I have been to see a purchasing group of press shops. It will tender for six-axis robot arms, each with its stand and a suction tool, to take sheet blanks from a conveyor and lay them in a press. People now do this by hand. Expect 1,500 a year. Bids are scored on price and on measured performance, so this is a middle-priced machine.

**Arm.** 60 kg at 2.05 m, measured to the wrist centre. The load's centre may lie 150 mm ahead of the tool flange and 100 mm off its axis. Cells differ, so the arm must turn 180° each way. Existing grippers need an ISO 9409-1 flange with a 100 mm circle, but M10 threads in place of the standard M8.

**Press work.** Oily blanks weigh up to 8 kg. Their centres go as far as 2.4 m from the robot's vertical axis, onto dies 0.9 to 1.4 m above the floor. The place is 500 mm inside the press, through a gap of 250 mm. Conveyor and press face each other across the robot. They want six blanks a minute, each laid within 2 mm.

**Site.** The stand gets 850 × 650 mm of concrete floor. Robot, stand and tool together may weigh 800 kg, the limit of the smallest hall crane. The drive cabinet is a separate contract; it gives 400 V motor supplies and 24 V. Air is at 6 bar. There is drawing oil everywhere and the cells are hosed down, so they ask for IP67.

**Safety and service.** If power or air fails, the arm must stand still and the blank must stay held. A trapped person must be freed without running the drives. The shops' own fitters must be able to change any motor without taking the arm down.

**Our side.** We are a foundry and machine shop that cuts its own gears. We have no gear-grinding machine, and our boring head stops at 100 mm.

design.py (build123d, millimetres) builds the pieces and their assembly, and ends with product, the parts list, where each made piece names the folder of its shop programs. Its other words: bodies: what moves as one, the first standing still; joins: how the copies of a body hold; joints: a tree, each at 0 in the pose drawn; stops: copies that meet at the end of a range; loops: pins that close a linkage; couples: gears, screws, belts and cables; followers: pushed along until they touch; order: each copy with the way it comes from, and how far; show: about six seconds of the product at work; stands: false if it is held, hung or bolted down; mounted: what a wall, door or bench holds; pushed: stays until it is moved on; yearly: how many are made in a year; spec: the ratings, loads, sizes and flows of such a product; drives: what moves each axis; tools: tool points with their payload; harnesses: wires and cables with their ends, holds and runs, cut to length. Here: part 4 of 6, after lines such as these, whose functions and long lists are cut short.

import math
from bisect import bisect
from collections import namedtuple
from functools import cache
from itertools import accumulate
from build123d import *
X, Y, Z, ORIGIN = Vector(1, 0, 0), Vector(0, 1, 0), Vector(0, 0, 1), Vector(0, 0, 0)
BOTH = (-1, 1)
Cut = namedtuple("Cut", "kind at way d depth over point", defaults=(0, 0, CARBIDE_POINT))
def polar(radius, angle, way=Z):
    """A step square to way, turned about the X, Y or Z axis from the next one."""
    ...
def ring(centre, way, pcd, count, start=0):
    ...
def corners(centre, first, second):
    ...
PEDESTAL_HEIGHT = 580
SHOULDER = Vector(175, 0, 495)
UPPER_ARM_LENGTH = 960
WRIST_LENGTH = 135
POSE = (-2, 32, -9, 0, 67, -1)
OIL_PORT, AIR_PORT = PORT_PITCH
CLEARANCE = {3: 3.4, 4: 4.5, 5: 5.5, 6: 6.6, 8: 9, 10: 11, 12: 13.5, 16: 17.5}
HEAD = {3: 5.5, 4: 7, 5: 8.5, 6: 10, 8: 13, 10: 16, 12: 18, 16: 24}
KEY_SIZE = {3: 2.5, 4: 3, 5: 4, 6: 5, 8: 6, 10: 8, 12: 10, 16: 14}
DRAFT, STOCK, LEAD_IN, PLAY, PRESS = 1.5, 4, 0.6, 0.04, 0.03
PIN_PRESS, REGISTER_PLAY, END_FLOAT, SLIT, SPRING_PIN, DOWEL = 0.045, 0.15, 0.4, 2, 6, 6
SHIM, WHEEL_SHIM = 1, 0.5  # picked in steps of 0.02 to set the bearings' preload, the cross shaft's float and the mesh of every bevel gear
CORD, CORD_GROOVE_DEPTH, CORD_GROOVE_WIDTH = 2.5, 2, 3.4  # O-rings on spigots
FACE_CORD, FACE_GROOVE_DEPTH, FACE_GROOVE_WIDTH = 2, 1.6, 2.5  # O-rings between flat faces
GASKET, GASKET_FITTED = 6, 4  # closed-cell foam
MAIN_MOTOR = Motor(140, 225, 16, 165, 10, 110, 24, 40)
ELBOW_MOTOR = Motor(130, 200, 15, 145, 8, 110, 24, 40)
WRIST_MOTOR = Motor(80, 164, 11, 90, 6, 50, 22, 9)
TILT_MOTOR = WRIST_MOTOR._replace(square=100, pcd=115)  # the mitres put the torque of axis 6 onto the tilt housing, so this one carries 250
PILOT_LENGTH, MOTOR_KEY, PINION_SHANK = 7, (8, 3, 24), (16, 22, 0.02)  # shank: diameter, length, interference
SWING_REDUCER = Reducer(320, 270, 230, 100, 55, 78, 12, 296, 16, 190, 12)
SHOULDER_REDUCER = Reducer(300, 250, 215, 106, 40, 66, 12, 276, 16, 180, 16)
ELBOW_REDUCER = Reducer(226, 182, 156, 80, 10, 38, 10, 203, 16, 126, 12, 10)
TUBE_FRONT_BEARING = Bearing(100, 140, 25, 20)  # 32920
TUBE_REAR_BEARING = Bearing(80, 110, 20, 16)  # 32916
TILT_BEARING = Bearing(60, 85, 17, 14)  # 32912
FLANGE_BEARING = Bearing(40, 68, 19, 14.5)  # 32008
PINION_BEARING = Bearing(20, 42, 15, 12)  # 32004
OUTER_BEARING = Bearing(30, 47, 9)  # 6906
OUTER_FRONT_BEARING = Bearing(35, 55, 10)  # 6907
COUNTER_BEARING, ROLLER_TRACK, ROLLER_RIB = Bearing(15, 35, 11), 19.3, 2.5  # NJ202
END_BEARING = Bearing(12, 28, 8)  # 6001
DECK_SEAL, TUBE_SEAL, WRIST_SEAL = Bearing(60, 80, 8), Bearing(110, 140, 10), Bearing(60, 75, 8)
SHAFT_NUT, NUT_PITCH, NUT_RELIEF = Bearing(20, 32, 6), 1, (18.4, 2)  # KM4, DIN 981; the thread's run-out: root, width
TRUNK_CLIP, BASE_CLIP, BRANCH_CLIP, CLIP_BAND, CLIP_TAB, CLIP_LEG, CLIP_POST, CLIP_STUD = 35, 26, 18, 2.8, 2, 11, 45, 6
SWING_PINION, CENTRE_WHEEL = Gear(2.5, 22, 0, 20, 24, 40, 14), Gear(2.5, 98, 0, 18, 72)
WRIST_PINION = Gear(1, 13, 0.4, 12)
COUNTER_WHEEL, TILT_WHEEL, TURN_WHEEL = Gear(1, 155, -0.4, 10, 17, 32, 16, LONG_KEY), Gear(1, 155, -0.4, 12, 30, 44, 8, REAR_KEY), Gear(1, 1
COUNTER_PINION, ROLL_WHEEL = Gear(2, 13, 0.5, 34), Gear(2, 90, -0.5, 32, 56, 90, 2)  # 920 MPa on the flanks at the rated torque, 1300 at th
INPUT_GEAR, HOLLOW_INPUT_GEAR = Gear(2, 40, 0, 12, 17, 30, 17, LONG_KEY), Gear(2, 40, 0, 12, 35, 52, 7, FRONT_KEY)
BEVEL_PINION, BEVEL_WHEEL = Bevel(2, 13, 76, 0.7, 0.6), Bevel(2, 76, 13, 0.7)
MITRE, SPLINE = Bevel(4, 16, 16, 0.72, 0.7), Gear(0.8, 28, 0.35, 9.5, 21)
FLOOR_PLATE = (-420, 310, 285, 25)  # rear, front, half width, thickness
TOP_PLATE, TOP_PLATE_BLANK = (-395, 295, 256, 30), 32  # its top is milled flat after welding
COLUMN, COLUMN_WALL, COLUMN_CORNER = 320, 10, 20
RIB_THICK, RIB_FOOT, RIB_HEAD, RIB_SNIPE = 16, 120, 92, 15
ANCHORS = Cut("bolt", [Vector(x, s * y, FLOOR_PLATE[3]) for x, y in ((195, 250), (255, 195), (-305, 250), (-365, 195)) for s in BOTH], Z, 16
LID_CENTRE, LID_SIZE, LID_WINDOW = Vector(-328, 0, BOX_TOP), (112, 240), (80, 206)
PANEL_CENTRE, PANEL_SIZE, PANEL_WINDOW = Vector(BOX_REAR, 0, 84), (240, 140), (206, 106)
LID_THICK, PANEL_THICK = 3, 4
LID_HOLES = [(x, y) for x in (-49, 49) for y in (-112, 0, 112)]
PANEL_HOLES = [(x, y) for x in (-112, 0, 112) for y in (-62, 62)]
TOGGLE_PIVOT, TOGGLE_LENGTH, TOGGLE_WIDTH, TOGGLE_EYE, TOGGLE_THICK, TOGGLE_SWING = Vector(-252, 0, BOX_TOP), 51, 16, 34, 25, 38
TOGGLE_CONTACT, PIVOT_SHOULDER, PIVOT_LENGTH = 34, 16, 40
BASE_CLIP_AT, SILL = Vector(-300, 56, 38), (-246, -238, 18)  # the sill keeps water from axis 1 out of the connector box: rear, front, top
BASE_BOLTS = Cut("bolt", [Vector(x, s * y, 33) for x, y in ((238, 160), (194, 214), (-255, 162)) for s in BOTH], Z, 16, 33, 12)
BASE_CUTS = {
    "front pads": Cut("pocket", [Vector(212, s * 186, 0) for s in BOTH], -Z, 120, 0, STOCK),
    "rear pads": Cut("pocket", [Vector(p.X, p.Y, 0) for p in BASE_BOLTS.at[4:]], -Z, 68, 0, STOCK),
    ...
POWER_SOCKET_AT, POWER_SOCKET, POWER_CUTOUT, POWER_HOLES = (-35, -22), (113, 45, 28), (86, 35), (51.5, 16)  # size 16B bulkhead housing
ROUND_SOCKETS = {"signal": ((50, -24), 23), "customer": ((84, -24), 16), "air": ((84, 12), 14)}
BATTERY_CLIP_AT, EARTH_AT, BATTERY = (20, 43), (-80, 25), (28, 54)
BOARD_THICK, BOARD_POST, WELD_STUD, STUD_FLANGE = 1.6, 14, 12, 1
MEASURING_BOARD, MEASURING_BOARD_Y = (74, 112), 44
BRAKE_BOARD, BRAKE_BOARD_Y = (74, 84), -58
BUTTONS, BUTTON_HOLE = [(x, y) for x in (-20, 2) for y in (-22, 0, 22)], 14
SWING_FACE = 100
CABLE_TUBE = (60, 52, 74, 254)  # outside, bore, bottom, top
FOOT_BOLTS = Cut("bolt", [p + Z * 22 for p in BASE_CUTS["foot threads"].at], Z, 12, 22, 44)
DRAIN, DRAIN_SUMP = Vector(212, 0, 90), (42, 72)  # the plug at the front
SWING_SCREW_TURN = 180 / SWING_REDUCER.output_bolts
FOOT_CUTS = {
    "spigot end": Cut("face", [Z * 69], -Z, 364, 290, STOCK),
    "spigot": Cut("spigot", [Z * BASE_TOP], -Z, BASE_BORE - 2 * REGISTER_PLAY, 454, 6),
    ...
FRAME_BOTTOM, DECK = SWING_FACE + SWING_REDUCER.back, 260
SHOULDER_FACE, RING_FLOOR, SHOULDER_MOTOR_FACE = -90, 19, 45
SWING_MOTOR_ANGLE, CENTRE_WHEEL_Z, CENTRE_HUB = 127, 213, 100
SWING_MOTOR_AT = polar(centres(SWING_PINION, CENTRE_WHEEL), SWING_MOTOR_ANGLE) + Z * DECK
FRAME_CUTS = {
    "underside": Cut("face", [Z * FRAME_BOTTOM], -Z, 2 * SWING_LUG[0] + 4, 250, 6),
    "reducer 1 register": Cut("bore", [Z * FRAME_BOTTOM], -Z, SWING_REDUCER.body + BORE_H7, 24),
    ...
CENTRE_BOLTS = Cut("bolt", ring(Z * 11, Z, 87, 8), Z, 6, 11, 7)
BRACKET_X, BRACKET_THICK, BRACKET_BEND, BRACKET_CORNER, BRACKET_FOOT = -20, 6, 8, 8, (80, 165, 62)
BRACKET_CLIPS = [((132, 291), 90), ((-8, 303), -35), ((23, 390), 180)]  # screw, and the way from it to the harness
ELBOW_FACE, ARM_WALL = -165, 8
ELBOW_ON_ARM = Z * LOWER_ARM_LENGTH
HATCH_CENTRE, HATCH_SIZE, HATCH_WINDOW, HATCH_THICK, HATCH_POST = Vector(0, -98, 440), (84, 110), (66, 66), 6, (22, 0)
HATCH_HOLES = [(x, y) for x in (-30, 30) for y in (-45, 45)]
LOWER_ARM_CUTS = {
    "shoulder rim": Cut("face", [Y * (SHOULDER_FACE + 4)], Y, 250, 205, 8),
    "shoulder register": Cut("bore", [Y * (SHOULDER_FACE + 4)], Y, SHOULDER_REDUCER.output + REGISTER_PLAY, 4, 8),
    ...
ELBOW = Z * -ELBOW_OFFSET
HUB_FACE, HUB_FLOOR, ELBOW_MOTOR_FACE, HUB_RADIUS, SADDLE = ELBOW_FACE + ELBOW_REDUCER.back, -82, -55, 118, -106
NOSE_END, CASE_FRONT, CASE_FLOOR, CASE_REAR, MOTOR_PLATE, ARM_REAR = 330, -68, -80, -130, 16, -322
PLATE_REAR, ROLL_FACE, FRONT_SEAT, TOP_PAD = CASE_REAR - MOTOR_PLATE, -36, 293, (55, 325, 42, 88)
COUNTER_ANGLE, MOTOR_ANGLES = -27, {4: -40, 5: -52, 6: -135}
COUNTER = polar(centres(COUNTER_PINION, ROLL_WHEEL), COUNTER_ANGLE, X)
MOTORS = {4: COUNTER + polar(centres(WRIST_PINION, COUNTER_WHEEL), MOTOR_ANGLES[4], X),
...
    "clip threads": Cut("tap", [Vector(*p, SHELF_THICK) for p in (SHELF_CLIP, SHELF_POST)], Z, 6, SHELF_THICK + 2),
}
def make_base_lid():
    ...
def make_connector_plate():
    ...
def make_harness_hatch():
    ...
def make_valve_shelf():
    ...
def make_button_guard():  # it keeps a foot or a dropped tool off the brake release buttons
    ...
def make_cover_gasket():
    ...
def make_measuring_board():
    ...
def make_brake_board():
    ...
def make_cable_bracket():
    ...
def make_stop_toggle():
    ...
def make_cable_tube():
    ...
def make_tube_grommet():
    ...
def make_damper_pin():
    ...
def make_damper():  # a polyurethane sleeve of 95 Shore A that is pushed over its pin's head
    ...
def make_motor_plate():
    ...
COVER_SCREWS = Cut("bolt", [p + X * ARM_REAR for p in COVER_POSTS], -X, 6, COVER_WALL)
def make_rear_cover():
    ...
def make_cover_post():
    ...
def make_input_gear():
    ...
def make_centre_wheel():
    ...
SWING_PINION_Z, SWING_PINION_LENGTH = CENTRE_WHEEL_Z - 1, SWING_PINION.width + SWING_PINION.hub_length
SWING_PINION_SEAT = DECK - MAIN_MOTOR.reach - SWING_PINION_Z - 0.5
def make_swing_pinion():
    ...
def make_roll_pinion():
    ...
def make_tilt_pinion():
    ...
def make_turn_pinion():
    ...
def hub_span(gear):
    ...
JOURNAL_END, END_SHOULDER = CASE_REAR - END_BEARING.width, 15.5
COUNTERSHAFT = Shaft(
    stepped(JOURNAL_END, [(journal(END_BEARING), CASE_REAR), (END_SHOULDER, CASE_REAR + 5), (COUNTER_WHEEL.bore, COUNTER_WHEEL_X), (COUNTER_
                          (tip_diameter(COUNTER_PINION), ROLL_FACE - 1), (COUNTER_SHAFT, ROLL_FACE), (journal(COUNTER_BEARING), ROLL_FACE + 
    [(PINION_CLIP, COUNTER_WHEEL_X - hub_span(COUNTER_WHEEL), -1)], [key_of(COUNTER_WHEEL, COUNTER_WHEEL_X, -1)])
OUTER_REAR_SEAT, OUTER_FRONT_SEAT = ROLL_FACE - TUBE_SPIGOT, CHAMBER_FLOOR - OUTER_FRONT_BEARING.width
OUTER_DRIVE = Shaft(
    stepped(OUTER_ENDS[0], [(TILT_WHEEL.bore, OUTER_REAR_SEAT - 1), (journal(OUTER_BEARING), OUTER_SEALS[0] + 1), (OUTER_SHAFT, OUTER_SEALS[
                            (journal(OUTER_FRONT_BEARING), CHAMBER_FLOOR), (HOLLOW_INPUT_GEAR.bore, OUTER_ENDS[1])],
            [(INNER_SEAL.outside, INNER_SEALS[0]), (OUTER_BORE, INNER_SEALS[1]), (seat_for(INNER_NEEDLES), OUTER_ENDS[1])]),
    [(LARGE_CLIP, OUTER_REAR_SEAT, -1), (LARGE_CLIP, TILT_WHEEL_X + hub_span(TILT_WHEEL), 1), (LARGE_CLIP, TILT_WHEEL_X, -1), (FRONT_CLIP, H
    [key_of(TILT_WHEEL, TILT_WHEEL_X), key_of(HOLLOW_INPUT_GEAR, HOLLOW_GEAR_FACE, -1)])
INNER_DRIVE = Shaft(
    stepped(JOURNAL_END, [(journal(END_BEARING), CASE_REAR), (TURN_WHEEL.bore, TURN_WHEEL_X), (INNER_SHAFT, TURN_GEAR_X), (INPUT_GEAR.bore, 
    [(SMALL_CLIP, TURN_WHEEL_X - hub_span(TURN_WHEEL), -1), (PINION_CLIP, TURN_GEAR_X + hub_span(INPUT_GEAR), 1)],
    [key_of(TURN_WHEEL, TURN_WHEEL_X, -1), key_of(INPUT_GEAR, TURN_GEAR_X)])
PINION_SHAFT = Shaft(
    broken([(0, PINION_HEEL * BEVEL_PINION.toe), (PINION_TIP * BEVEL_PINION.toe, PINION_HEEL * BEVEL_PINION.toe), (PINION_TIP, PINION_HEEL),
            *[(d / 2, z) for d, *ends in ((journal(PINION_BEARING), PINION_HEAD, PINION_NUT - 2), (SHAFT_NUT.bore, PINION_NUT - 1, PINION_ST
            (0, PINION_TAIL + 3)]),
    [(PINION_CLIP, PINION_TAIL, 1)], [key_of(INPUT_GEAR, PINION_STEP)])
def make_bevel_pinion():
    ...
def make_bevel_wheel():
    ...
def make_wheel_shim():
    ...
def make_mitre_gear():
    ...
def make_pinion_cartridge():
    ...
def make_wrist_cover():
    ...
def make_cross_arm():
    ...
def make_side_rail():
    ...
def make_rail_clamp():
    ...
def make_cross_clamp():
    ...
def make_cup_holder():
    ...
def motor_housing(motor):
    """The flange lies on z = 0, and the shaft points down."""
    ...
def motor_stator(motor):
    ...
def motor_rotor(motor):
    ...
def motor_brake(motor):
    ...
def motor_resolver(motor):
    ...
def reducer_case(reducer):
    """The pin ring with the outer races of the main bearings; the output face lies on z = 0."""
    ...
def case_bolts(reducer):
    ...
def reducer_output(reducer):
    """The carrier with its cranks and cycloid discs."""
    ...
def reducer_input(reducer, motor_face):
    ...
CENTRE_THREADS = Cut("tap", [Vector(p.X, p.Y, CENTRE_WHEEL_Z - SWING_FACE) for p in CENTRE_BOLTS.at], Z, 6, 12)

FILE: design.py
def make_centre_gear():
    top = CENTRE_WHEEL_Z - SWING_FACE
    with BuildPart() as gear:
        turned(stepped(14, [(80, 30), (90, 40), (80, SWING_REDUCER.length), (CENTRE_HUB, top), (CENTRE_WHEEL.bore, top + 8)], [(CABLE_TUBE[0] + 4, top + 8)]))
        machined({"threads": CENTRE_THREADS})
    return gear.part


@cache
def inner_ring(bearing):
    """With its balls or rollers. A taper bearing's cup has its back on z = 0."""
    r, room, width = bearing.bore / 2, (bearing.outside - bearing.bore) / 2, bearing.width
    with BuildPart() as inner:
        if bearing.cup:
            turned([(r, 0.3), (r + 0.3 * room, 0.3), (r + 0.3 * room, 1), (r + 0.62 * room, 1), (r + 0.84 * room, bearing.cup), (r + 0.45 * room, width - 1.5), (r + 0.45 * room, width), (r, width)])
        else:
            turned(stepped(0, [(bearing.bore + 0.64 * room, 0.3 * width), (bearing.bore + 1.5 * room, 0.7 * width), (bearing.bore + 0.64 * room, width)], [(bearing.bore, width)]))
    return inner.part


@cache
def outer_ring(bearing):
    r, room, width = bearing.bore / 2 + PLAY / 2, (bearing.outside - bearing.bore) / 2, bearing.width
    with BuildPart() as outer:
        if bearing.cup:
            turned(broken([(r + 0.62 * room, 0), (bearing.outside / 2, 0), (bearing.outside / 2, bearing.cup), (r + 0.84 * room, bearing.cup), (r + 0.62 * room, 1)]))
        else:
            turned(stepped(0, [(bearing.outside, width)], [(bearing.bore + 1.1 * room, 0.3 * width - PLAY), (bearing.bore + 1.5 * room + PLAY, 0.7 * width + PLAY), (bearing.bore + 1.1 * room, width)]))
    return outer.part


def make_roller_inner_ring():
    with BuildPart() as inner:
        turned(stepped(0, [(ROLLER_TRACK + 2.3, ROLLER_RIB), (ROLLER_TRACK, COUNTER_BEARING.width)], [(COUNTER_BEARING.bore, COUNTER_BEARING.width)]))
    return inner.part


def make_roller_outer_ring():
    """With its rollers."""
    _, outside, width, _ = COUNTER_BEARING
    with BuildPart() as outer:
        turned(stepped(0, [(outside, width)], [(outside - 7, ROLLER_RIB + PLAY), (ROLLER_TRACK + PLAY, width - ROLLER_RIB), (outside - 7, width)]))
    return outer.part


@cache
def needle_cage(bearing):
    with BuildPart() as cage:
        rod(bearing.outside, PLAY / 2, bearing.width - PLAY / 2)
        Hole(bearing.bore / 2 + PLAY / 2)
    return cage.part


@cache
def lip_seal(seal):
    """The air side lies on z = 0."""
    r, room, w = seal.bore / 2, (seal.outside - seal.bore) / 2, seal.width
    with BuildPart() as ring_:
        turned([(r + a * room, b * w) for a, b in ((0.22, 0), (0.93, 0), (1, 0.1), (1, 0.9), (0.93, 1), (0.72, 1), (0.72, 0.28), (0.36, 0.28), (0.36, 0.92), (0.2, 0.92), (0, 0.72), (0.2, 0.28))])
    return ring_.part


@cache
def o_ring(seat):
    with BuildPart() as ring_:
        Torus(seat / 2 - CORD_GROOVE_DEPTH + CORD / 2, CORD / 2)
    return ring_.part

@cache
def face_o_ring(d):
    path = groove_line(d).outer_wire()
    with BuildPart() as ring_:
        if isinstance(d, tuple):
            sweep(Plane(path @ 0, z_dir=path % 0) * disc(FACE_CORD), path)
        else:
            Torus(d / 2, FACE_CORD / 2)
    return ring_.part


def make_wrist_o_ring():
    with BuildPart() as ring_:
        with BuildSketch(on(Z * WRIST_CORD_RADIUS, Y)):
            Circle(FACE_CORD / 2)
        sweep(path=FORWARD * chamber(WRIST_CORD_RADIUS).outer_wire())
    return ring_.part


@cache
def circlip(clip):
    with BuildPart() as ring_:
        with BuildSketch(Plane.XY.offset(0.05)):
            large, small = sorted([disc(clip.groove), disc(clip.groove + 1.5 * clip.band, (0, 0.25 * clip.band))], key=lambda face: -face.area)
            add(large - small)
            with PolarLocations((clip.groove + clip.lug) / 2 + 0.05 * clip.lug, 2, -110, 80):
                Circle(0.45 * abs(clip.lug))
                Circle(0.22 * abs(clip.lug), mode=Mode.SUBTRACT)
            Polygon((0, 0), *[tuple(polar(clip.seat, a))[:2] for a in (-102, -78)], align=None, mode=Mode.SUBTRACT)
        extrude(amount=clip.thick)
    return ring_.part


@cache
def parallel_key(size):
    with BuildPart() as key:
        with BuildSketch():
            SlotOverall(size.length, size.width)
        extrude(amount=size.height)
        chamfer(key.edges().filter_by(Plane.XY), 0.3)
    return key.part


@cache
def make_shaft_nut():
    with BuildPart() as nut:
        turned(stepped(0, [(SHAFT_NUT.outside, SHAFT_NUT.width)]))
        Hole(SHAFT_NUT.bore / 2)
        with PolarLocations(SHAFT_NUT.outside / 2, 4):
            Box(4, 4, 3 * SHAFT_NUT.width, mode=Mode.SUBTRACT)
    return nut.part


@cache
def cap_screw(d, length):  # ISO 4762
    with BuildPart() as screw:
        turned([(0, -length), (d / 2 - 0.6, -length), (d / 2, 0.6 - length), (d / 2, 0), (HEAD[d] / 2, 0), (HEAD[d] / 2, 0.9 * d), (0.44 * HEAD[d], d), (0, d)])
        prism(hexagon(KEY_SIZE[d]), 0.45 * d, d, mode=Mode.SUBTRACT)
    return screw.part


@cache
def button_screw(d, length):  # ISO 7380
    head, key = {3: (5.7, 2), 5: (9.5, 3), 6: (10.5, 4), 8: (14, 5)}[d]
    with BuildPart() as screw:
        turned([(0, -length), (d / 2 - 0.6, -length), (d / 2, 0.6 - length), (d / 2, 0), (head / 2, 0), (head / 2, 0.08 * d), (0.45 * head, 0.22 * d), (0.27 * head, 0.55 * d), (0, 0.55 * d)])
        prism(hexagon(key), 0.22 * d, d, mode=Mode.SUBTRACT)
    return screw.part


@cache
def spring_pin(d, length):  # ISO 8752, as it lies in its hole
    with BuildPart() as pin:
        turned([(0.3 * d, -length), (0.42 * d, -length), (d / 2, 0.2 * d - length), (d / 2, -0.2 * d), (0.42 * d, 0), (0.3 * d, 0)])
        prism(span(0, d, -0.06 * d, 0.06 * d), -length, 0, mode=Mode.SUBTRACT)
    return pin.part


@cache
def make_weld_stud():  # ISO 13918 PT
    with BuildPart() as stud:
        turned(stepped(0, [(7.5, STUD_FLANGE), (6, WELD_STUD)]))
    return stud.part


@cache
def make_flange_nut():  # DIN 6923
    with BuildPart() as nut:
        prism(hexagon(10), 0, 6)
        turned([(0, 0), (7.1, 0), (7.1, 1.1), (4.5, 2.2), (0, 2.2)])
        rod(6, 0, 6, mode=Mode.SUBTRACT)
    return nut.part


@cache
def shoulder_screw(d, length, thread, stud, head):  # ISO 7379
    with BuildPart() as screw:
        turned(stepped(-stud, [(thread, 0), (d - PLAY, length), (head, length + 0.7 * d)]))
        prism(hexagon(d / 2), length + 0.3 * d, length + d, mode=Mode.SUBTRACT)
    return screw.part


@cache
def washer(bore, outside, thick):
    with BuildPart() as ring_:
        rod(outside, 0, thick)
        Hole(bore / 2)
    return ring_.part


@cache
def dowel(d, length):  # ISO 2338
    with BuildPart() as pin:
        turned(stepped(0, [(d, length)]))
    return pin.part


def make_anchor_nut():  # ISO 4032
    with BuildPart() as nut:
        prism(hexagon(HEAD[ANCHORS.d]), 0, ANCHOR_NUT)
        turned([(ANCHORS.d / 2, 0), (11.5, 0), (15, 2), (15, ANCHOR_NUT - 2), (11.5, ANCHOR_NUT), (ANCHORS.d / 2, ANCHOR_NUT)], mode=Mode.INTERSECT)
    return nut.part


@cache
def make_oil_plug():  # DIN 908, with its sealing ring
    with BuildPart() as plug:
        turned(stepped(-10.5, [(OIL_PORT, 0), (15.5, 1.5), (17, 4.5)]))
        prism(hexagon(6), -2.5, 4.5, mode=Mode.SUBTRACT)
    return plug.part


def make_relief_valve():
    with BuildPart() as valve:
        turned(stepped(-12, [(OIL_PORT, 10), (14, 18)]))
        prism(hexagon(17), 0, 6)
    return valve.part


def clip_centre(d):
    """Where a P-clip holds its bundle, seen from the screw; the bundle runs along Y."""
    return Vector(d / 2 + CLIP_LEG, 0, d / 2 + CLIP_BAND)


@cache
def p_clip(d):
    with BuildPart() as clip:
        prism(span(-7, clip_centre(d).X, -8, 8, 3), 0, CLIP_TAB)
        rod(d + 2 * CLIP_BAND - 0.2, -8, 8, on(clip_centre(d), Y))
        rod(d, -8, 8, on(clip_centre(d), Y), Mode.SUBTRACT)
        rod(6.4, 0, CLIP_TAB, mode=Mode.SUBTRACT)
    return clip.part


@cache
def make_clip_post():
    with BuildPart() as post:
        prism(hexagon(13), 0, CLIP_POST)
        rod(6, -CLIP_STUD, 0)
        rod(6, CLIP_POST - 12, CLIP_POST, mode=Mode.SUBTRACT)
    return post.part


def make_hose_post():
    with BuildPart() as post:
        prism(hexagon(13), 0, HOSE_POST)
        rod(6, -CLIP_STUD, 0)
        rod(6, -10, 10, on(Z * HOSE_EYE, X), Mode.SUBTRACT)
    return post.part


def make_board_post():  # ISO 13918 IT
    with BuildPart() as post:
        rod(5, -BOARD_POST, 0)
        rod(6.5, -STUD_FLANGE, 0)
        rod(3, -BOARD_POST, 8 - BOARD_POST, mode=Mode.SUBTRACT)
    return post.part


def make_button_cap():
    r, tip = BUTTON_HOLE / 2, BUTTON_HEIGHT + BUTTON_GAP - BOARD_POST
    with BuildPart() as cap:
        turned([(0, tip), (2.5, tip), (2.5, LID_THICK + 2), (r - 1.5, LID_THICK + 1), (r - 1.5, -1.5), (r + 0.8, -1.5), (r + 0.8, 0), (r, 0),
                (r, LID_THICK), (r + 2, LID_THICK), (r + 2, LID_THICK + 1.5), (3, LID_THICK + 4), (0, LID_THICK + 4)])
    return cap.part


def make_battery():
    with BuildPart() as cell:
        turned(stepped(-BATTERY[1] / 2, [(BATTERY[0], BATTERY[1] / 2)]))
    return cell.part


def make_power_socket():
    length, width, height = POWER_SOCKET
    with BuildPart() as socket:
        prism(panel((length, width), 4), 0, 4)
        prism(panel((93, 43), 4), 0, height)
        prism(panel((POWER_CUTOUT[0] - 2, POWER_CUTOUT[1] - 1), 2), -12, 0)
        prism(panel((84, 34), 2), 14, height, mode=Mode.SUBTRACT)
        machined({"screws": Cut("bolt", corners(Z * 4, X * POWER_HOLES[0], Y * POWER_HOLES[1]), Z, 4, 4)})
    return socket.part


@cache
def bulkhead(d, thick=PANEL_THICK, bore=0):
    """A round socket or fitting that a nut holds in a wall; its collar lies on z = 0."""
    with BuildPart() as body:
        prism(hexagon(d + 5), 0, 5)
        turned(stepped(-thick - 8, [(d, 0), (d + 2, 20)]))
        rod(bore or d - 4, -thick - 8 if bore else 8, 20, mode=Mode.SUBTRACT)
    return body.part


def make_conduit_gland():
    with BuildPart() as gland:
        add(bulkhead(GLAND_HOLE - 1, MOTOR_PLATE, GLAND_BORE))
        rod(GLAND_DRAIN, 0, GLAND_HOLE, on(Z * (GLAND_DRAIN + 1) / 2, -Y), Mode.SUBTRACT)
    return gland.part


def make_gland_insert():
    with BuildPart() as insert:
        rod(GLAND_BORE, *GLAND_INSERT)  # drawn as the gland squeezes it
        with BuildSketch(Plane.XY.offset(GLAND_INSERT[1])):
            for d, pcd, count in GLAND_WAYS:
                with PolarLocations(pcd / 2, count):
                    Circle(d / 2)
        extrude(amount=GLAND_INSERT[0] - GLAND_INSERT[1], mode=Mode.SUBTRACT)
    return insert.part


@cache
def lock_nut(d):
    with BuildPart() as nut:
        prism(hexagon(d + 5), -4, 0)
        rod(d, -4, 0, mode=Mode.SUBTRACT)
    return nut.part


def make_valve():
    length, width, height = VALVE
    with BuildPart() as valve:
        prism(panel((length, width), 3), 0, 20)
        prism(panel((length, 72), 3, (0, -8)), 20, height)
        prism(panel((26, 36), 3, (-24, width / 2 - 18)), 24, height)  # solenoid
        rod(12, -10, 6, on(VALVE_OUT - X * FITTING_REACH, Z))
        rod(11, -FITTING_REACH, 0, on(VALVE_OUT, X))
        rod(14, width / 2, width / 2 + 14, on(VALVE_IN, Y))
        prism(panel((14, 18), 2), -10, 0, on(VALVE_SOCKET, X))
        machined({"screws": Cut("bolt", [Vector(x - VALVE_AT.X, y - VALVE_AT.Y, 20) for x, y in VALVE_HOLES], Z, 5, 20)})
    return valve.part


def make_swivel_ring():
    with BuildPart() as ring_:
        turned(stepped(0.5, [(SWIVEL_RING, 10)], [(SWIVEL_CORE + 2 * PLAY, 10)]))
        prism(span(NOSE_RADIUS + SWIVEL_SPACER, NOSE_RADIUS + SWIVEL_SPACER + 2, -7, 7), -36, 2)  # the strap that keeps it from turning
        rod(CLEARANCE[6], 0, FLANGE, on(Z * (SWIVEL_SCREW - WRIST_LENGTH), X), Mode.SUBTRACT)
        prism(Rot(0, 0, SWIVEL_BLOCK_ANGLE - SWIVEL_ANGLE) * span(SWIVEL_RING / 2 - 5, SWIVEL_IN.X + 5, -10, 0, 2), 0.5, 10)
        holder = Plane(CONDUIT_HOLDER.rotate(Axis.Z, -SWIVEL_ANGLE), z_dir=CONDUIT_WAY.rotate(Axis.Z, -SWIVEL_ANGLE))
        prism(lobed([(polar(SWIVEL_RING / 2 - 2, 25 - SWIVEL_ANGLE), 3), (holder.origin, 3)]), 1, 5)
        rod(BRANCH_CLIP + 5, -6, 6, holder)
        rod(BRANCH_CLIP, -9, 9, holder, Mode.SUBTRACT)
    return ring_.part


def make_swivel_core():
    with BuildPart() as core:
        turned(stepped(-5, [(FLANGE_PILOT - PLAY, 0), (SWIVEL_CORE, 10 + PLAY), (ADAPTER_DISC + 2, SWIVEL_HEIGHT), (FLANGE_PILOT - PLAY, SWIVEL_HEIGHT + 4)], [(55, SWIVEL_HEIGHT + 4)]))
        rod(FLANGE_DOWEL - PLAY, -7, SWIVEL_HEIGHT + 7, on(X * -FLANGE_PCD / 2, Z))
        rod(9, ADAPTER_DISC / 2 - 2, SWIVEL_OUT.X, on(Z * SWIVEL_OUT.Z, X))
        for angle in SWIVEL_SOCKET_ANGLES.values():
            rod(8, ADAPTER_DISC / 2 - 2, SWIVEL_SOCKET.X, Plane(Z * SWIVEL_SOCKET.Z, z_dir=polar(1, angle)))
        machined({"screws": Cut("bolt", [p - Z * ADAPTER_BOLTS.depth for p in ADAPTER_BOLTS.at], Z, 10, SWIVEL_HEIGHT)})
    return core.part


def make_ejector():
    length, width, height = EJECTOR
    with BuildPart() as ejector:
        prism(panel((length, width), 3), 0, height)
        for port in EJECTOR_PORTS:
            rod(11, -10, 0, on(port, X))
        rod(10, -14, 0, on(EJECTOR_GAUGE, X))
        prism(span(EJECTOR_PLUG.X - 8, EJECTOR_PLUG.X + 8, EJECTOR_PLUG.Y - 6, 0, 2), 0, height)  # the blow-off valve
        machined({"screws": Cut("bolt", [Vector(s * 10, 0, height) for s in BOTH], Z, 5, height)})
    return ejector.part


def make_vacuum_switch():
    length, width, height = SWITCH
    with BuildPart() as switch:
        prism(panel((length, width), 1), 0, height)
        chamfer(switch.edges().group_by(Axis.Z)[-1], 0.6)
        rod(8, -10, 0, on(SWITCH_PORT, X))
        machined({"screws": Cut("bolt", [Vector(s * SWITCH_HOLES / 2, 0, height) for s in BOTH], Z, 3, height)})
    return switch.part


def make_cup_valve():  # drawn open, without its ball
    _, threaded, length = CUP_VALVE
    with BuildPart() as valve:
        turned(stepped(-length, [(10, -threaded), (AIR_PORT, 0)], [(HOSE_BORE, 0)]))
        prism(hexagon(6), -3, 0, mode=Mode.SUBTRACT)
    return valve.part


def make_suction_cup():
    with BuildPart() as cup:
        prism(hexagon(17) - disc(6), 0, 6)
        turned([(3, -CUP_STUD), (AIR_PORT / 2, -CUP_STUD), (AIR_PORT / 2, 0), (8, 0), (8, 12), (27, 21), (27, 25), (17, 34), (30, 49), (27, 49), (13, 34), (23, 23.5), (3, 16)])
    return cup.part


@cache
def hose_fitting(ways):
    with BuildPart() as fitting:
        prism(hexagon(16), 0, 5.5)
        turned(stepped(-7, [(AIR_PORT, 0), (12, FITTING_HEIGHT + 7)]))
        for x, y in ways:
            rod(11, 0, FITTING_REACH, on(Z * FITTING_HEIGHT, Vector(x, y, 0)))
        rod(HOSE_BORE + 2, -7, FITTING_HEIGHT + 3, mode=Mode.SUBTRACT)
        for x, y in ways:
            rod(HOSE_BORE, 0, FITTING_REACH, on(Z * FITTING_HEIGHT, Vector(x, y, 0)), Mode.SUBTRACT)
    return fitting.part


@cache
def tube_plug(d, wall):
    with BuildPart() as plug:
        turned(stepped(-11, [(d - 2 * wall - 2.4, 0), (d, 4)]))
        for z in (-9.5, -6.5, -3.5):  # the ribs are 0.8 larger as sold, and are drawn as they lie bent in the tube
            rod(d - 2 * wall, z, z + 0.9)
        rod(d - 2 * wall - 4.8, -11, 0, mode=Mode.SUBTRACT)
    return plug.part


def make_knob():
    with BuildPart() as knob:
        turned([(0, -16), (3.4, -16), (4, -15.4), (4, 0), (7, 0), (7, 7), (16, 10, 2), (16, 20, 4), (0, 20)])
        with PolarLocations(20, 6):
            Cylinder(6.5, 50, mode=Mode.SUBTRACT)
    return knob.part


# ---- Where the links stand ----
def frame_at(point, way, turn=0):
    return on(point, way).location * Rot(0, 0, turn)


def along(x, centre=ORIGIN, turn=0, side=1):
    """A place on a line parallel to axis 4, looking forward or back."""
    return frame_at(centre + X * x, X, turn) * Rot(180 * (side < 0), 0, 0)


def seats(cut, lift=0):
    return [frame_at(p + cut.way * lift, cut.way) for p in cut.at]


def in_groove(cut):
    return seats(cut, FACE_CORD / 2 - FACE_GROOVE_DEPTH)[0]


def meshed(gear, turn, mate, direction):
    """How far a mate, which lies in that direction, is turned to mesh with a gear."""
    return direction + 180 + 180 / mate.teeth + (direction - turn) * gear.teeth / mate.teeth


def clip_places(place, shaft, kind):
    return [place * Pos(0, 0, clip_groove(*clip)[1]) for clip in shaft.clips if clip[0] == kind]


def key_places(place, keys, size):
    return [place * Pos(d / 2 - key.sunk, 0, z) * Rot(0, 90, 0) for key, d, z in keys if key == size]


FLOOR = Rot(0, 0, -90)
BASE = FLOOR * Pos(0, 0, PEDESTAL_HEIGHT)
FRAME = BASE * Rot(0, 0, POSE[0])
ARM = FRAME * Pos(SHOULDER) * Rot(0, POSE[1], 0)
HOUSING = ARM * Pos(ELBOW_ON_ARM) * Rot(0, POSE[2], 0) * Pos(-ELBOW)
TUBE = HOUSING * Rot(POSE[3], 0, 0)
FORK = TUBE * Pos(UPPER_ARM_LENGTH, 0, 0)
TILT = FORK * Rot(0, POSE[4], 0)
NOSE = TILT * along(0, turn=SWIVEL_ANGLE)
SPINDLE = TILT * along(0, turn=POSE[5])
TOOL = SPINDLE * Pos(0, 0, WRIST_LENGTH)

LID = BASE * Pos(LID_CENTRE)
PANEL = BASE * frame_at(PANEL_CENTRE, -X, 180)
MEASURING = LID * Pos(0, MEASURING_BOARD_Y, -BOARD_POST) * Rot(0, 180, 0)
BRAKING = LID * Pos(0, BRAKE_BOARD_Y, -BOARD_POST - BOARD_THICK)
BRACKET = FRAME * Plane(origin=X * BRACKET_X, x_dir=-Y, z_dir=-X).location
HATCH = ARM * frame_at(HATCH_CENTRE, Y)
SHELF_PLACE = HOUSING * Pos(0, 0, TOP_PAD[3])
EARTH_STUD, BATTERY_STUD = (PANEL * frame_at(Vector(*p, 0), -Z, 90) for p in (EARTH_AT, BATTERY_CLIP_AT))
BATTERY_CLIP = BATTERY_STUD * Pos(0, 0, STUD_FLANGE)
CLIP_POSTS = [HATCH * frame_at(Vector(*HATCH_POST, 0), -Z), SHELF_PLACE * Pos(*SHELF_POST, SHELF_THICK)]
ON_BRACKET = [BRACKET * frame_at(Vector(*p, 0), -Z, -way) for p, way in BRACKET_CLIPS]
TRUNK_CLIPS = [ON_BRACKET[0], CLIP_POSTS[0] * frame_at(Z * CLIP_POST, Z, 180), SHELF_PLACE * Pos(*SHELF_CLIP, SHELF_THICK)]
HOSE_CLIPS = [CLIP_POSTS[1] * frame_at(Z * CLIP_POST, Z, -90), HOUSING * frame_at(NOSE_BOSS, -Y, -115), TUBE * frame_at(*HOSE_BOSSES["lower"], 121), TUBE * frame_at(*HOSE_BOSSES["upper"], -70)]
FLOOR_CLIP = BASE * frame_at(BASE_CLIP_AT, Z, -90)

REDUCER_1 = BASE * frame_at(Z * SWING_FACE, Z, SWING_SCREW_TURN)
CASE_1 = FRAME * Pos(0, 0, SWING_FACE)
CASE_2, REDUCER_2 = FRAME * frame_at(SHOULDER + Y * SHOULDER_FACE, Y), ARM * frame_at(Y * SHOULDER_FACE, Y)
CASE_3, REDUCER_3 = HOUSING * frame_at(ELBOW + Y * ELBOW_FACE, Y), ARM * frame_at(ELBOW_ON_ARM + Y * ELBOW_FACE, Y)
MAIN_MOTORS = [FRAME * frame_at(SWING_MOTOR_AT, Z, -90), FRAME * frame_at(SHOULDER + Y * SHOULDER_MOTOR_FACE, Y, 180)]
MAIN_ROTORS = [FRAME * frame_at(SWING_MOTOR_AT, Z, meshed(CENTRE_WHEEL, 0, SWING_PINION, SWING_MOTOR_ANGLE)), MAIN_MOTORS[1]]
SWING_PINION_PLACE = MAIN_ROTORS[0] * Pos(0, 0, SWING_PINION_Z - DECK)
MOTOR_3 = HOUSING * frame_at(ELBOW + Y * ELBOW_MOTOR_FACE, Y)
REAR_MOTORS = {axis: HOUSING * along(PLATE_REAR, p, 90, -1) for axis, p in MOTORS.items()}
WRIST_MOTORS, MOTOR_5 = [REAR_MOTORS[4], REAR_MOTORS[6]], REAR_MOTORS[5]

# The wrist's gear trains, meshed from the flange back to the motors.
BEVEL_RATIO = BEVEL_WHEEL.teeth / BEVEL_PINION.teeth
CROSS_TURN = 180 / MITRE.teeth - POSE[5]
PINION_TURNS = {1: 180 + BEVEL_RATIO * (POSE[4] + CROSS_TURN)}
# The right pinion meshes at the tooth that lets its input gear slide through that of the inner shaft.
PINION_TURNS[-1] = min((360 * k / BEVEL_PINION.teeth - BEVEL_RATIO * POSE[4] for k in range(BEVEL_PINION.teeth)),
                       key=lambda turn: abs(math.remainder(turn - PINION_TURNS[1], 360 / INPUT_GEAR.teeth)))
OUTER_TURN, INNER_TURN = meshed(INPUT_GEAR, PINION_TURNS[-1], INPUT_GEAR, 0), meshed(INPUT_GEAR, PINION_TURNS[1], INPUT_GEAR, 180)
COUNTER_TURN = meshed(ROLL_WHEEL, POSE[3], COUNTER_PINION, COUNTER_ANGLE)
MOTOR_PINIONS = {axis: HOUSING * along(PINION_START, MOTORS[axis], meshed(wheel, turn, WRIST_PINION, MOTOR_ANGLES[axis]))
                 for axis, wheel, turn in ((4, COUNTER_WHEEL, COUNTER_TURN), (5, TILT_WHEEL, OUTER_TURN + POSE[3]), (6, TURN_WHEEL, INNER_TURN + POSE[3]))}
AXIS_4, SPINE = HOUSING * along(0), TUBE * along(0)
COUNTER_PLACE, OUTER_PLACE, INNER_PLACE = HOUSING * along(0, COUNTER, COUNTER_TURN), TUBE * along(0, turn=OUTER_TURN), TUBE * along(0, turn=INNER_TURN)
PINIONS = [FORK * along(0, Y * s * PINION_OFFSET, PINION_TURNS[s], -1) for s in BOTH]
SHAFTS = [(COUNTER_PLACE, COUNTERSHAFT), (OUTER_PLACE, OUTER_DRIVE), (INNER_PLACE, INNER_DRIVE), *[(p, PINION_SHAFT) for p in PINIONS]]
CHEEKS = [FORK * frame_at(ORIGIN, Y * s) for s in BOTH]
TRUNNION, SLEEVE = TILT * frame_at(ORIGIN, -Y), TILT * frame_at(ORIGIN, Y)
CROSS = SLEEVE * Rot(0, 0, CROSS_TURN)
KEYED = [(p, shaft.keys) for p, shaft in SHAFTS]
CARTRIDGES = [FORK * along(0, Y * s * PINION_OFFSET, 0, -1) for s in BOTH]
ROLL_WHEEL_PLACE = SPINE * Pos(0, 0, ROLL_FACE - hub_span(ROLL_WHEEL))
OVER = Rot(180, 0, 0)
BEARING_PLACES = {
    TUBE_FRONT_BEARING: [AXIS_4 * Pos(0, 0, FRONT_SEAT)],
    TUBE_REAR_BEARING: [AXIS_4 * Pos(0, 0, ROLL_FACE + SHIM + TUBE_REAR_BEARING.width) * OVER],
    TILT_BEARING: [p * Pos(0, 0, TILT_SEAT) for p in CHEEKS],
    FLANGE_BEARING: [SPINDLE * Pos(0, 0, REAR_CONE + FLANGE_BEARING.width) * OVER, SPINDLE * Pos(0, 0, FRONT_CUP)],
    PINION_BEARING: [q for p in PINIONS for q in (p * Pos(0, 0, PINION_CUPS[0]) * OVER, p * Pos(0, 0, PINION_CUPS[1]))],
    OUTER_BEARING: [SPINE * Pos(0, 0, OUTER_REAR_SEAT)],
    OUTER_FRONT_BEARING: [SPINE * Pos(0, 0, OUTER_FRONT_SEAT)],
    END_BEARING: [COUNTER_PLACE * Pos(0, 0, JOURNAL_END), AXIS_4 * Pos(0, 0, JOURNAL_END), SPINE * Pos(0, 0, INNER_FRONT)],
}
DAMPERS = [place * p for place, cuts in ((FRAME, FRAME_CUTS), (HOUSING, HOUSING_CUTS), (BASE, BASE_CUTS)) for p in seats(cuts["damper pin holes"])]
CROSS_CLAMPS = [TOOL * Pos(x, 0, 0) for x in CROSS_ARMS]
OIL_PLUGS = [FRAME * p for p in seats(FRAME_CUTS["axis 1 oil ports"])[:1] + seats(FRAME_CUTS["axis 2 oil ports"])] + \
            [HOUSING * p for p in seats(HOUSING_CUTS["axis 3 oil ports"]) + seats(HOUSING_CUTS["axis 4 oil port"])] + [p * Pos(0, 0, CHEEK_OUTER + COVER_CROWN) for p in CHEEKS] + \
            [BASE * frame_at(DRAIN, X), TUBE * frame_at(FILLER, Z)]
RAILS = [TOOL * Pos(0, s * RAIL_Y, RAIL_Z) for s in BOTH]
RAIL_CLAMPS = [rail * Pos(x, 0, 0) * OVER * Rot(0, 0, 90 + 90 * s) for rail, s in zip(RAILS, BOTH) for x in CROSS_ARMS]
HOLDERS = [rail * Pos(x, 0, 0) * Rot(0, 0, 90 * s) for rail, s in zip(RAILS, BOTH) for x in CUPS]
FITTINGS = [TOOL * Pos(x, s * CUP_Y, RAIL_Z - CUP_HOLDER[2] / 2) * OVER for s in BOTH for x in CUPS]
LAST_FITTINGS = FITTINGS[len(CUPS) - 1::len(CUPS)]
EJECTOR_PLACE, SWITCH_PLACE = TOOL * Pos(EJECTOR_X, 0, BOOM_Z + RECEIVER / 2), TOOL * frame_at(SWITCH_AT, Y)
SWIVEL_PLACE = TILT * along(WRIST_LENGTH)
SWIVEL_BLOCK = SWIVEL_PLACE * Rot(0, 0, SWIVEL_BLOCK_ANGLE)
ARM_SCREWS = [p * seats(cuts["arm screw"])[0] for places, cuts in ((CROSS_CLAMPS, CLAMP_CUTS), (HOLDERS, HOLDER_CUTS)) for p in places]
RAIL_SCREWS = [p * seats(RAIL_CLAMP_CUTS[f"{name} screw"])[0] for p in RAIL_CLAMPS for name in ("rail", "arm")]


if __name__ == "__main__":
    rib, bushing, anchor_nut, damper, cover_post = make_rib(), make_guide_bushing(), make_anchor_nut(), make_damper(), make_cover_post()
    input_gear, bevel_pinion, bevel_wheel, mitre_gear, wrist_cover = make_input_gear(), make_bevel_pinion(), make_bevel_wheel(), make_mitre_gear(), make_wrist_cover()
    cross_clamp, cross_arm, cup_holder, cup, board_post, button_cap = make_cross_clamp(), make_cross_arm(), make_cup_holder(), make_suction_cup(), make_board_post(), make_button_cap()
    grommet, damper_pin, wheel_shim, cartridge, cup_valve = make_tube_grommet(), make_damper_pin(), make_wheel_shim(), make_pinion_cartridge(), make_cup_valve()
    side_rail, rail_clamp = make_side_rail(), make_rail_clamp()
    assembly = Compound(children=[
        FLOOR * make_floor_plate(),  # Floor plate-1
        FLOOR * Pos(0, 0, FLOOR_PLATE[3]) * make_column(),  # Column-1
        *[Rot(0, 0, a) * Pos(COLUMN / 2, RIB_THICK / 2, FLOOR_PLATE[3]) * Rot(90, 0, 0) * rib for a in (0, 90, 180, 270)],  # Rib
        BASE * Pos(0, 0, -TOP_PLATE[3]) * make_top_plate(),  # Top plate-1
        *[FLOOR * p * dowel(ANCHORS.d, ANCHOR_HEIGHT) for p in seats(ANCHORS, -ANCHORS.depth)],  # Anchor stud

        *[FLOOR * p * washer(17, 30, 3) for p in seats(ANCHORS)],  # Anchor washer
        *[FLOOR * p * anchor_nut for p in seats(ANCHORS, 3)],  # Anchor nut
        *[BASE * Pos(p - Z * 6) * bushing for p in BASE_CUTS["bushing bores"].at],  # Guide bushing
        BASE * make_base(),  # Base-1
        *[BASE * p * washer(17, 30, 3) for p in seats(BASE_BOLTS)],  # Base washer
        *[BASE * p * cap_screw(16, 60) for p in seats(BASE_BOLTS, 3)],  # Base screw
        BASE * Pos(TOGGLE_PIVOT + Z * 0.2) * make_stop_toggle(),  # Stop toggle-1
        BASE * seats(BASE_CUTS["pivot thread"])[0] * shoulder_screw(PIVOT_SHOULDER, PIVOT_LENGTH, 12, 18, 24),  # Toggle screw-1
        BASE * in_groove(BASE_CUTS["panel groove"]) * face_o_ring(BASE_CUTS["panel groove"].d),  # Panel O-ring-1
        PANEL * make_connector_plate(),  # Connector plate-1
        *[PANEL * Pos(*p, PANEL_THICK) * button_screw(5, 12) for p in PANEL_HOLES],  # Panel screw
        PANEL * Pos(*POWER_SOCKET_AT, PANEL_THICK) * make_power_socket(),  # Power socket-1
        *[PANEL * p * cap_screw(4, 8) for p in seats(PANEL_CUTS["socket threads"], 4)],  # Socket screw
        PANEL * Pos(*ROUND_SOCKETS["signal"][0], PANEL_THICK) * bulkhead(ROUND_SOCKETS["signal"][1]),  # Signal socket-1
        PANEL * Pos(*ROUND_SOCKETS["signal"][0]) * lock_nut(ROUND_SOCKETS["signal"][1]),  # Signal socket nut-1
        PANEL * Pos(*ROUND_SOCKETS["customer"][0], PANEL_THICK) * bulkhead(ROUND_SOCKETS["customer"][1]),  # Customer socket-1
        PANEL * Pos(*ROUND_SOCKETS["customer"][0]) * lock_nut(ROUND_SOCKETS["customer"][1]),  # Customer socket nut-1
        PANEL * Pos(*ROUND_SOCKETS["air"][0], PANEL_THICK) * bulkhead(ROUND_SOCKETS["air"][1], bore=HOSE_BORE),  # Air inlet-1
        PANEL * Pos(*ROUND_SOCKETS["air"][0]) * lock_nut(ROUND_SOCKETS["air"][1]),  # Air inlet nut-1
        EARTH_STUD * make_weld_stud(),  # Earth stud-1
        EARTH_STUD * Pos(0, 0, STUD_FLANGE + 1) * make_flange_nut(),  # Earth nut-1
        BATTERY_STUD * make_weld_stud(),  # Battery stud-1
        BATTERY_CLIP * Pos(0, 0, CLIP_TAB) * make_flange_nut(),  # Battery nut-1
        BATTERY_CLIP * frame_at(clip_centre(BATTERY[0]), Y) * make_battery(),  # Battery-1
        BASE * in_groove(BASE_CUTS["lid groove"]) * face_o_ring(BASE_CUTS["lid groove"].d),  # Lid O-ring-1
        LID * make_base_lid(),  # Base lid-1
        LID * Pos(*GUARD_AT, LID_THICK) * make_button_guard(),  # Button guard-1
        *[LID * Pos(*p, LID_THICK) * button_screw(5, 12) for p in LID_HOLES],  # Lid screw
        *[LID * Pos(*p) * board_post for p in BOARD_POSTS],  # Board post
        *[LID * Pos(*p) * button_cap for p in LID_BUTTONS],  # Button cap
        MEASURING * make_measuring_board(),  # Measuring board-1
        BRAKING * make_brake_board(),  # Brake board-1
        *[LID * Pos(*p, -BOARD_POST - BOARD_THICK) * OVER * cap_screw(3, 8) for p in BOARD_POSTS],  # Board screw
        *[p * p_clip(TRUNK_CLIP) for p in TRUNK_CLIPS],  # Harness clip
        *[p * p_clip(BRANCH_CLIP) for p in [*HOSE_CLIPS, ON_BRACKET[2]]],  # Branch clip
        *[p * p_clip(BASE_CLIP) for p in (FLOOR_CLIP, ON_BRACKET[1])],  # Base clip
        BATTERY_CLIP * p_clip(BATTERY[0]),  # Battery clip-1
        *[p * Pos(0, 0, CLIP_TAB) * cap_screw(6, 8) for p in [*ON_BRACKET, TRUNK_CLIPS[2]]],  # Clip screw
        *[p * Pos(0, 0, CLIP_TAB) * cap_screw(6, 12) for p in [FLOOR_CLIP, TRUNK_CLIPS[1], *HOSE_CLIPS]],  # Long clip screw
        *[p * make_clip_post() for p in CLIP_POSTS],  # Clip post
        BASE * make_gearbox_foot(),  # Gearbox foot-1
        *[BASE * p * cap_screw(12, 40) for p in seats(FOOT_BOLTS)],  # Foot screw
        BASE * make_cable_tube(),  # Cable tube-1
        *[BASE * frame_at(Z * z, Z * s) * grommet for z, s in zip(CABLE_TUBE[2:], BOTH)],  # Tube grommet
        BASE * in_groove(FOOT_CUTS["O-ring groove"]) * face_o_ring(FOOT_CUTS["O-ring groove"].d),  # Foot O-ring-1
        TUBE * in_groove(FOREARM_CUTS["O-ring groove"]) * face_o_ring(FOREARM_CUTS["O-ring groove"].d),  # Forearm O-ring-1
        *[BASE * p * cap_screw(12, 40) for p in seats(FOOT_CUTS["reducer screws"])],  # Swing output screw
        REDUCER_1 * reducer_output(SWING_REDUCER),  # Swing reducer output-1
        CASE_1 * reducer_case(SWING_REDUCER),  # Swing reducer case-1
        CASE_1 * make_centre_gear(),  # Swing reducer input-1
        CASE_1 * Pos(0, 0, SWING_REDUCER.back + 8) * o_ring(SWING_REDUCER.body),  # Swing reducer O-ring-1
        *[CASE_1 * p * cap_screw(12, 40) for p in seats(case_bolts(SWING_REDUCER))],  # Swing case screw
        FRAME * Pos(0, 0, CENTRE_WHEEL_Z) * make_centre_wheel(),  # Centre wheel-1
        *[FRAME * p * cap_screw(6, 20) for p in seats(CENTRE_BOLTS, CENTRE_WHEEL_Z)],  # Centre wheel screw
        FRAME * make_frame(),  # Frame-1
        FRAME * Pos(FRAME_CUTS["seal bore"].at[0] + Z * FRAME_CUTS["seal bore"].depth) * OVER * lip_seal(DECK_SEAL),  # Deck seal-1
        *[p * motor_housing(MAIN_MOTOR) for p in MAIN_MOTORS],  # Main motor housing
        *[p * motor_stator(MAIN_MOTOR) for p in MAIN_MOTORS],  # Main motor stator
        *[p * motor_brake(MAIN_MOTOR) for p in MAIN_MOTORS],  # Main motor brake
        *[p * motor_resolver(MAIN_MOTOR) for p in MAIN_MOTORS],  # Main motor resolver
        *[p * motor_rotor(MAIN_MOTOR) for p in MAIN_ROTORS],  # Main motor rotor
        *[p * Pos(q) * cap_screw(10, 30) for p in MAIN_MOTORS for q in ring(Z * MAIN_MOTOR.flange, Z, MAIN_MOTOR.pcd, 4, 45)],  # Main motor screw
        *[p * Pos(0, 0, -PILOT_LENGTH / 2) * o_ring(MAIN_MOTOR.pilot) for p in [*MAIN_MOTORS, MOTOR_3]],  # Motor O-ring
        SWING_PINION_PLACE * make_swing_pinion(),  # Swing pinion-1
        SWING_PINION_PLACE * Pos(0, 0, SWING_PINION_SEAT) * OVER * washer(8.4, 30, 2),  # Pinion washer-1
        SWING_PINION_PLACE * Pos(0, 0, SWING_PINION_SEAT - 2) * OVER * button_screw(8, 16),  # Pinion screw-1
        *[p * make_oil_plug() for p in OIL_PLUGS],  # Oil plug
        FRAME * seats(FRAME_CUTS["axis 1 oil ports"])[1] * make_relief_valve(),  # Relief valve-1
        BRACKET * make_cable_bracket(),  # Cable bracket-1
        *[FRAME * p * cap_screw(10, 20) for p in seats(FRAME_CUTS["bracket threads"], BRACKET_THICK)],  # Bracket screw
        *[p * damper for p in DAMPERS],  # Damper
        *[p * damper_pin for p in DAMPERS],  # Damper pin
        CASE_2 * reducer_case(SHOULDER_REDUCER),  # Shoulder reducer case-1
        REDUCER_2 * reducer_output(SHOULDER_REDUCER),  # Shoulder reducer output-1
        CASE_2 * Rot(0, 0, 180) * reducer_input(SHOULDER_REDUCER, SHOULDER_MOTOR_FACE - SHOULDER_FACE),  # Shoulder reducer input-1
        CASE_2 * Pos(0, 0, SHOULDER_REDUCER.back + 8) * o_ring(SHOULDER_REDUCER.body),  # Shoulder reducer O-ring-1
        *[CASE_2 * p * cap_screw(12, 45) for p in seats(case_bolts(SHOULDER_REDUCER))],  # Shoulder case screw
        ARM * make_lower_arm(),  # Lower arm-1
        *[ARM * p * cap_screw(12, 40) for p in seats(LOWER_ARM_CUTS["shoulder screws"])],  # Shoulder output screw
        *[ARM * p * cap_screw(10, 35) for p in seats(LOWER_ARM_CUTS["elbow screws"])],  # Elbow output screw
        HATCH * make_harness_hatch(),  # Harness hatch-1
        *[HATCH * Pos(*p, HATCH_THICK) * cap_screw(6, 16) for p in HATCH_HOLES],  # Hatch screw
        CASE_3 * reducer_case(ELBOW_REDUCER),  # Elbow reducer case-1
        REDUCER_3 * reducer_output(ELBOW_REDUCER),  # Elbow reducer output-1
        CASE_3 * reducer_input(ELBOW_REDUCER, ELBOW_MOTOR_FACE - ELBOW_FACE),  # Elbow reducer input-1
        CASE_3 * Pos(0, 0, ELBOW_REDUCER.back + 8) * o_ring(ELBOW_REDUCER.body),  # Elbow reducer O-ring-1
        *[CASE_3 * p * cap_screw(10, 40) for p in seats(case_bolts(ELBOW_REDUCER))],  # Elbow case screw
        HOUSING * make_arm_housing(),  # Arm housing-1
        MOTOR_3 * motor_housing(ELBOW_MOTOR),  # Elbow motor housing-1
        MOTOR_3 * motor_stator(ELBOW_MOTOR),  # Elbow motor stator-1
        MOTOR_3 * motor_brake(ELBOW_MOTOR),  # Elbow motor brake-1
        MOTOR_3 * motor_resolver(ELBOW_MOTOR),  # Elbow motor resolver-1
        MOTOR_3 * motor_rotor(ELBOW_MOTOR),  # Elbow motor rotor-1
        *[HOUSING * p * cap_screw(8, 30) for p in seats(HOUSING_CUTS["motor 3 threads"], ELBOW_MOTOR.flange)],  # Elbow motor screw
        *[HOUSING * p * dowel(DOWEL, 16) for p in seats(HOUSING_CUTS["plate dowels"], -10)],  # Plate dowel
        HOUSING * make_motor_plate(),  # Motor plate-1
        *[HOUSING * p * cap_screw(6, 20) for p in seats(PLATE_BOLTS)],  # Plate screw
        *[p * motor_housing(WRIST_MOTOR) for p in WRIST_MOTORS],  # Wrist motor housing
        *[p * motor_stator(WRIST_MOTOR) for p in WRIST_MOTORS],  # Wrist motor stator
        *[p * motor_brake(WRIST_MOTOR) for p in WRIST_MOTORS],  # Wrist motor brake
        *[p * motor_resolver(WRIST_MOTOR) for p in WRIST_MOTORS],  # Wrist motor resolver
        *[p * motor_rotor(WRIST_MOTOR) for p in WRIST_MOTORS],  # Wrist motor rotor
        MOTOR_5 * motor_housing(TILT_MOTOR),  # Tilt motor housing-1
        MOTOR_5 * motor_stator(TILT_MOTOR),  # Tilt motor stator-1
        MOTOR_5 * motor_brake(TILT_MOTOR),  # Tilt motor brake-1
        MOTOR_5 * motor_resolver(TILT_MOTOR),  # Tilt motor resolver-1
        MOTOR_5 * motor_rotor(TILT_MOTOR),  # Tilt motor rotor-1
        *[p * Pos(0, 0, -PILOT_LENGTH / 2) * o_ring(WRIST_MOTOR.pilot) for p in REAR_MOTORS.values()],  # Wrist motor O-ring
        *[p * Pos(q) * cap_screw(6, 20) for p in WRIST_MOTORS for q in ring(Z * WRIST_MOTOR.flange, Z, WRIST_MOTOR.pcd, 4, 45)],  # Wrist motor screw
        *[MOTOR_5 * Pos(q) * cap_screw(6, 20) for q in ring(Z * TILT_MOTOR.flange, Z, TILT_MOTOR.pcd, 4, 45)],  # Tilt motor screw
        MOTOR_PINIONS[4] * make_roll_pinion(),  # Roll pinion-1
        MOTOR_PINIONS[5] * make_tilt_pinion(),  # Tilt pinion-1
        MOTOR_PINIONS[6] * make_turn_pinion(),  # Turn pinion-1
        HOUSING * along(CASE_REAR, GLAND) * make_conduit_gland(),  # Conduit gland-1
        HOUSING * along(CASE_REAR, GLAND) * make_gland_insert(),  # Gland insert-1
        HOUSING * along(PLATE_REAR, GLAND) * lock_nut(GLAND_HOLE - 1),  # Conduit gland nut-1
        *[HOUSING * p * cover_post for p in seats(PLATE_CUTS["post threads"])],  # Cover post
        HOUSING * along(PLATE_REAR - GASKET) * make_cover_gasket(),  # Cover gasket-1
        HOUSING * make_rear_cover(),  # Rear cover-1
        *[HOUSING * p * washer(*COVER_WASHER) for p in seats(COVER_SCREWS)],  # Rear cover washer
        *[HOUSING * p * button_screw(6, 16) for p in seats(COVER_SCREWS, COVER_WASHER[2])],  # Rear cover screw
        SHELF_PLACE * make_valve_shelf(),  # Valve shelf-1
        *[HOUSING * p * cap_screw(8, 20) for p in seats(HOUSING_CUTS["equipment threads"], SHELF_THICK)],  # Shelf screw
        HOUSING * Pos(VALVE_AT) * make_valve(),  # Air valve-1
        *[SHELF_PLACE * p * cap_screw(5, 25) for p in seats(SHELF_CUTS["valve threads"], 20)],  # Valve screw
        *[p * outer_ring(TUBE_FRONT_BEARING) for p in BEARING_PLACES[TUBE_FRONT_BEARING]],  # Front tube bearing outer ring
        *[p * inner_ring(TUBE_FRONT_BEARING) for p in BEARING_PLACES[TUBE_FRONT_BEARING]],  # Front tube bearing inner ring
        *[p * outer_ring(TUBE_REAR_BEARING) for p in BEARING_PLACES[TUBE_REAR_BEARING]],  # Rear tube bearing outer ring
        *[p * inner_ring(TUBE_REAR_BEARING) for p in BEARING_PLACES[TUBE_REAR_BEARING]],  # Rear tube bearing inner ring
        SPINE * Pos(0, 0, ROLL_FACE) * washer(TUBE_REAR_BEARING.bore + 0.1, 100, SHIM),  # Tube shim-1
        COUNTER_PLACE * Pos(0, 0, ROLL_FACE) * make_roller_outer_ring(),  # Countershaft bearing outer ring-1
        COUNTER_PLACE * Pos(0, 0, ROLL_FACE) * make_roller_inner_ring(),  # Countershaft bearing inner ring-1
        *[p * outer_ring(END_BEARING) for p in BEARING_PLACES[END_BEARING]],  # End bearing outer ring
        *[p * inner_ring(END_BEARING) for p in BEARING_PLACES[END_BEARING]],  # End bearing inner ring
        *[p * outer_ring(OUTER_BEARING) for p in BEARING_PLACES[OUTER_BEARING]],  # Drive shaft bearing outer ring
        *[p * inner_ring(OUTER_BEARING) for p in BEARING_PLACES[OUTER_BEARING]],  # Drive shaft bearing inner ring
        *[p * outer_ring(OUTER_FRONT_BEARING) for p in BEARING_PLACES[OUTER_FRONT_BEARING]],  # Front shaft bearing outer ring
        *[p * inner_ring(OUTER_FRONT_BEARING) for p in BEARING_PLACES[OUTER_FRONT_BEARING]],  # Front shaft bearing inner ring
        *[p * outer_ring(PINION_BEARING) for p in BEARING_PLACES[PINION_BEARING]],  # Pinion bearing outer ring
        *[p * inner_ring(PINION_BEARING) for p in BEARING_PLACES[PINION_BEARING]],  # Pinion bearing inner ring
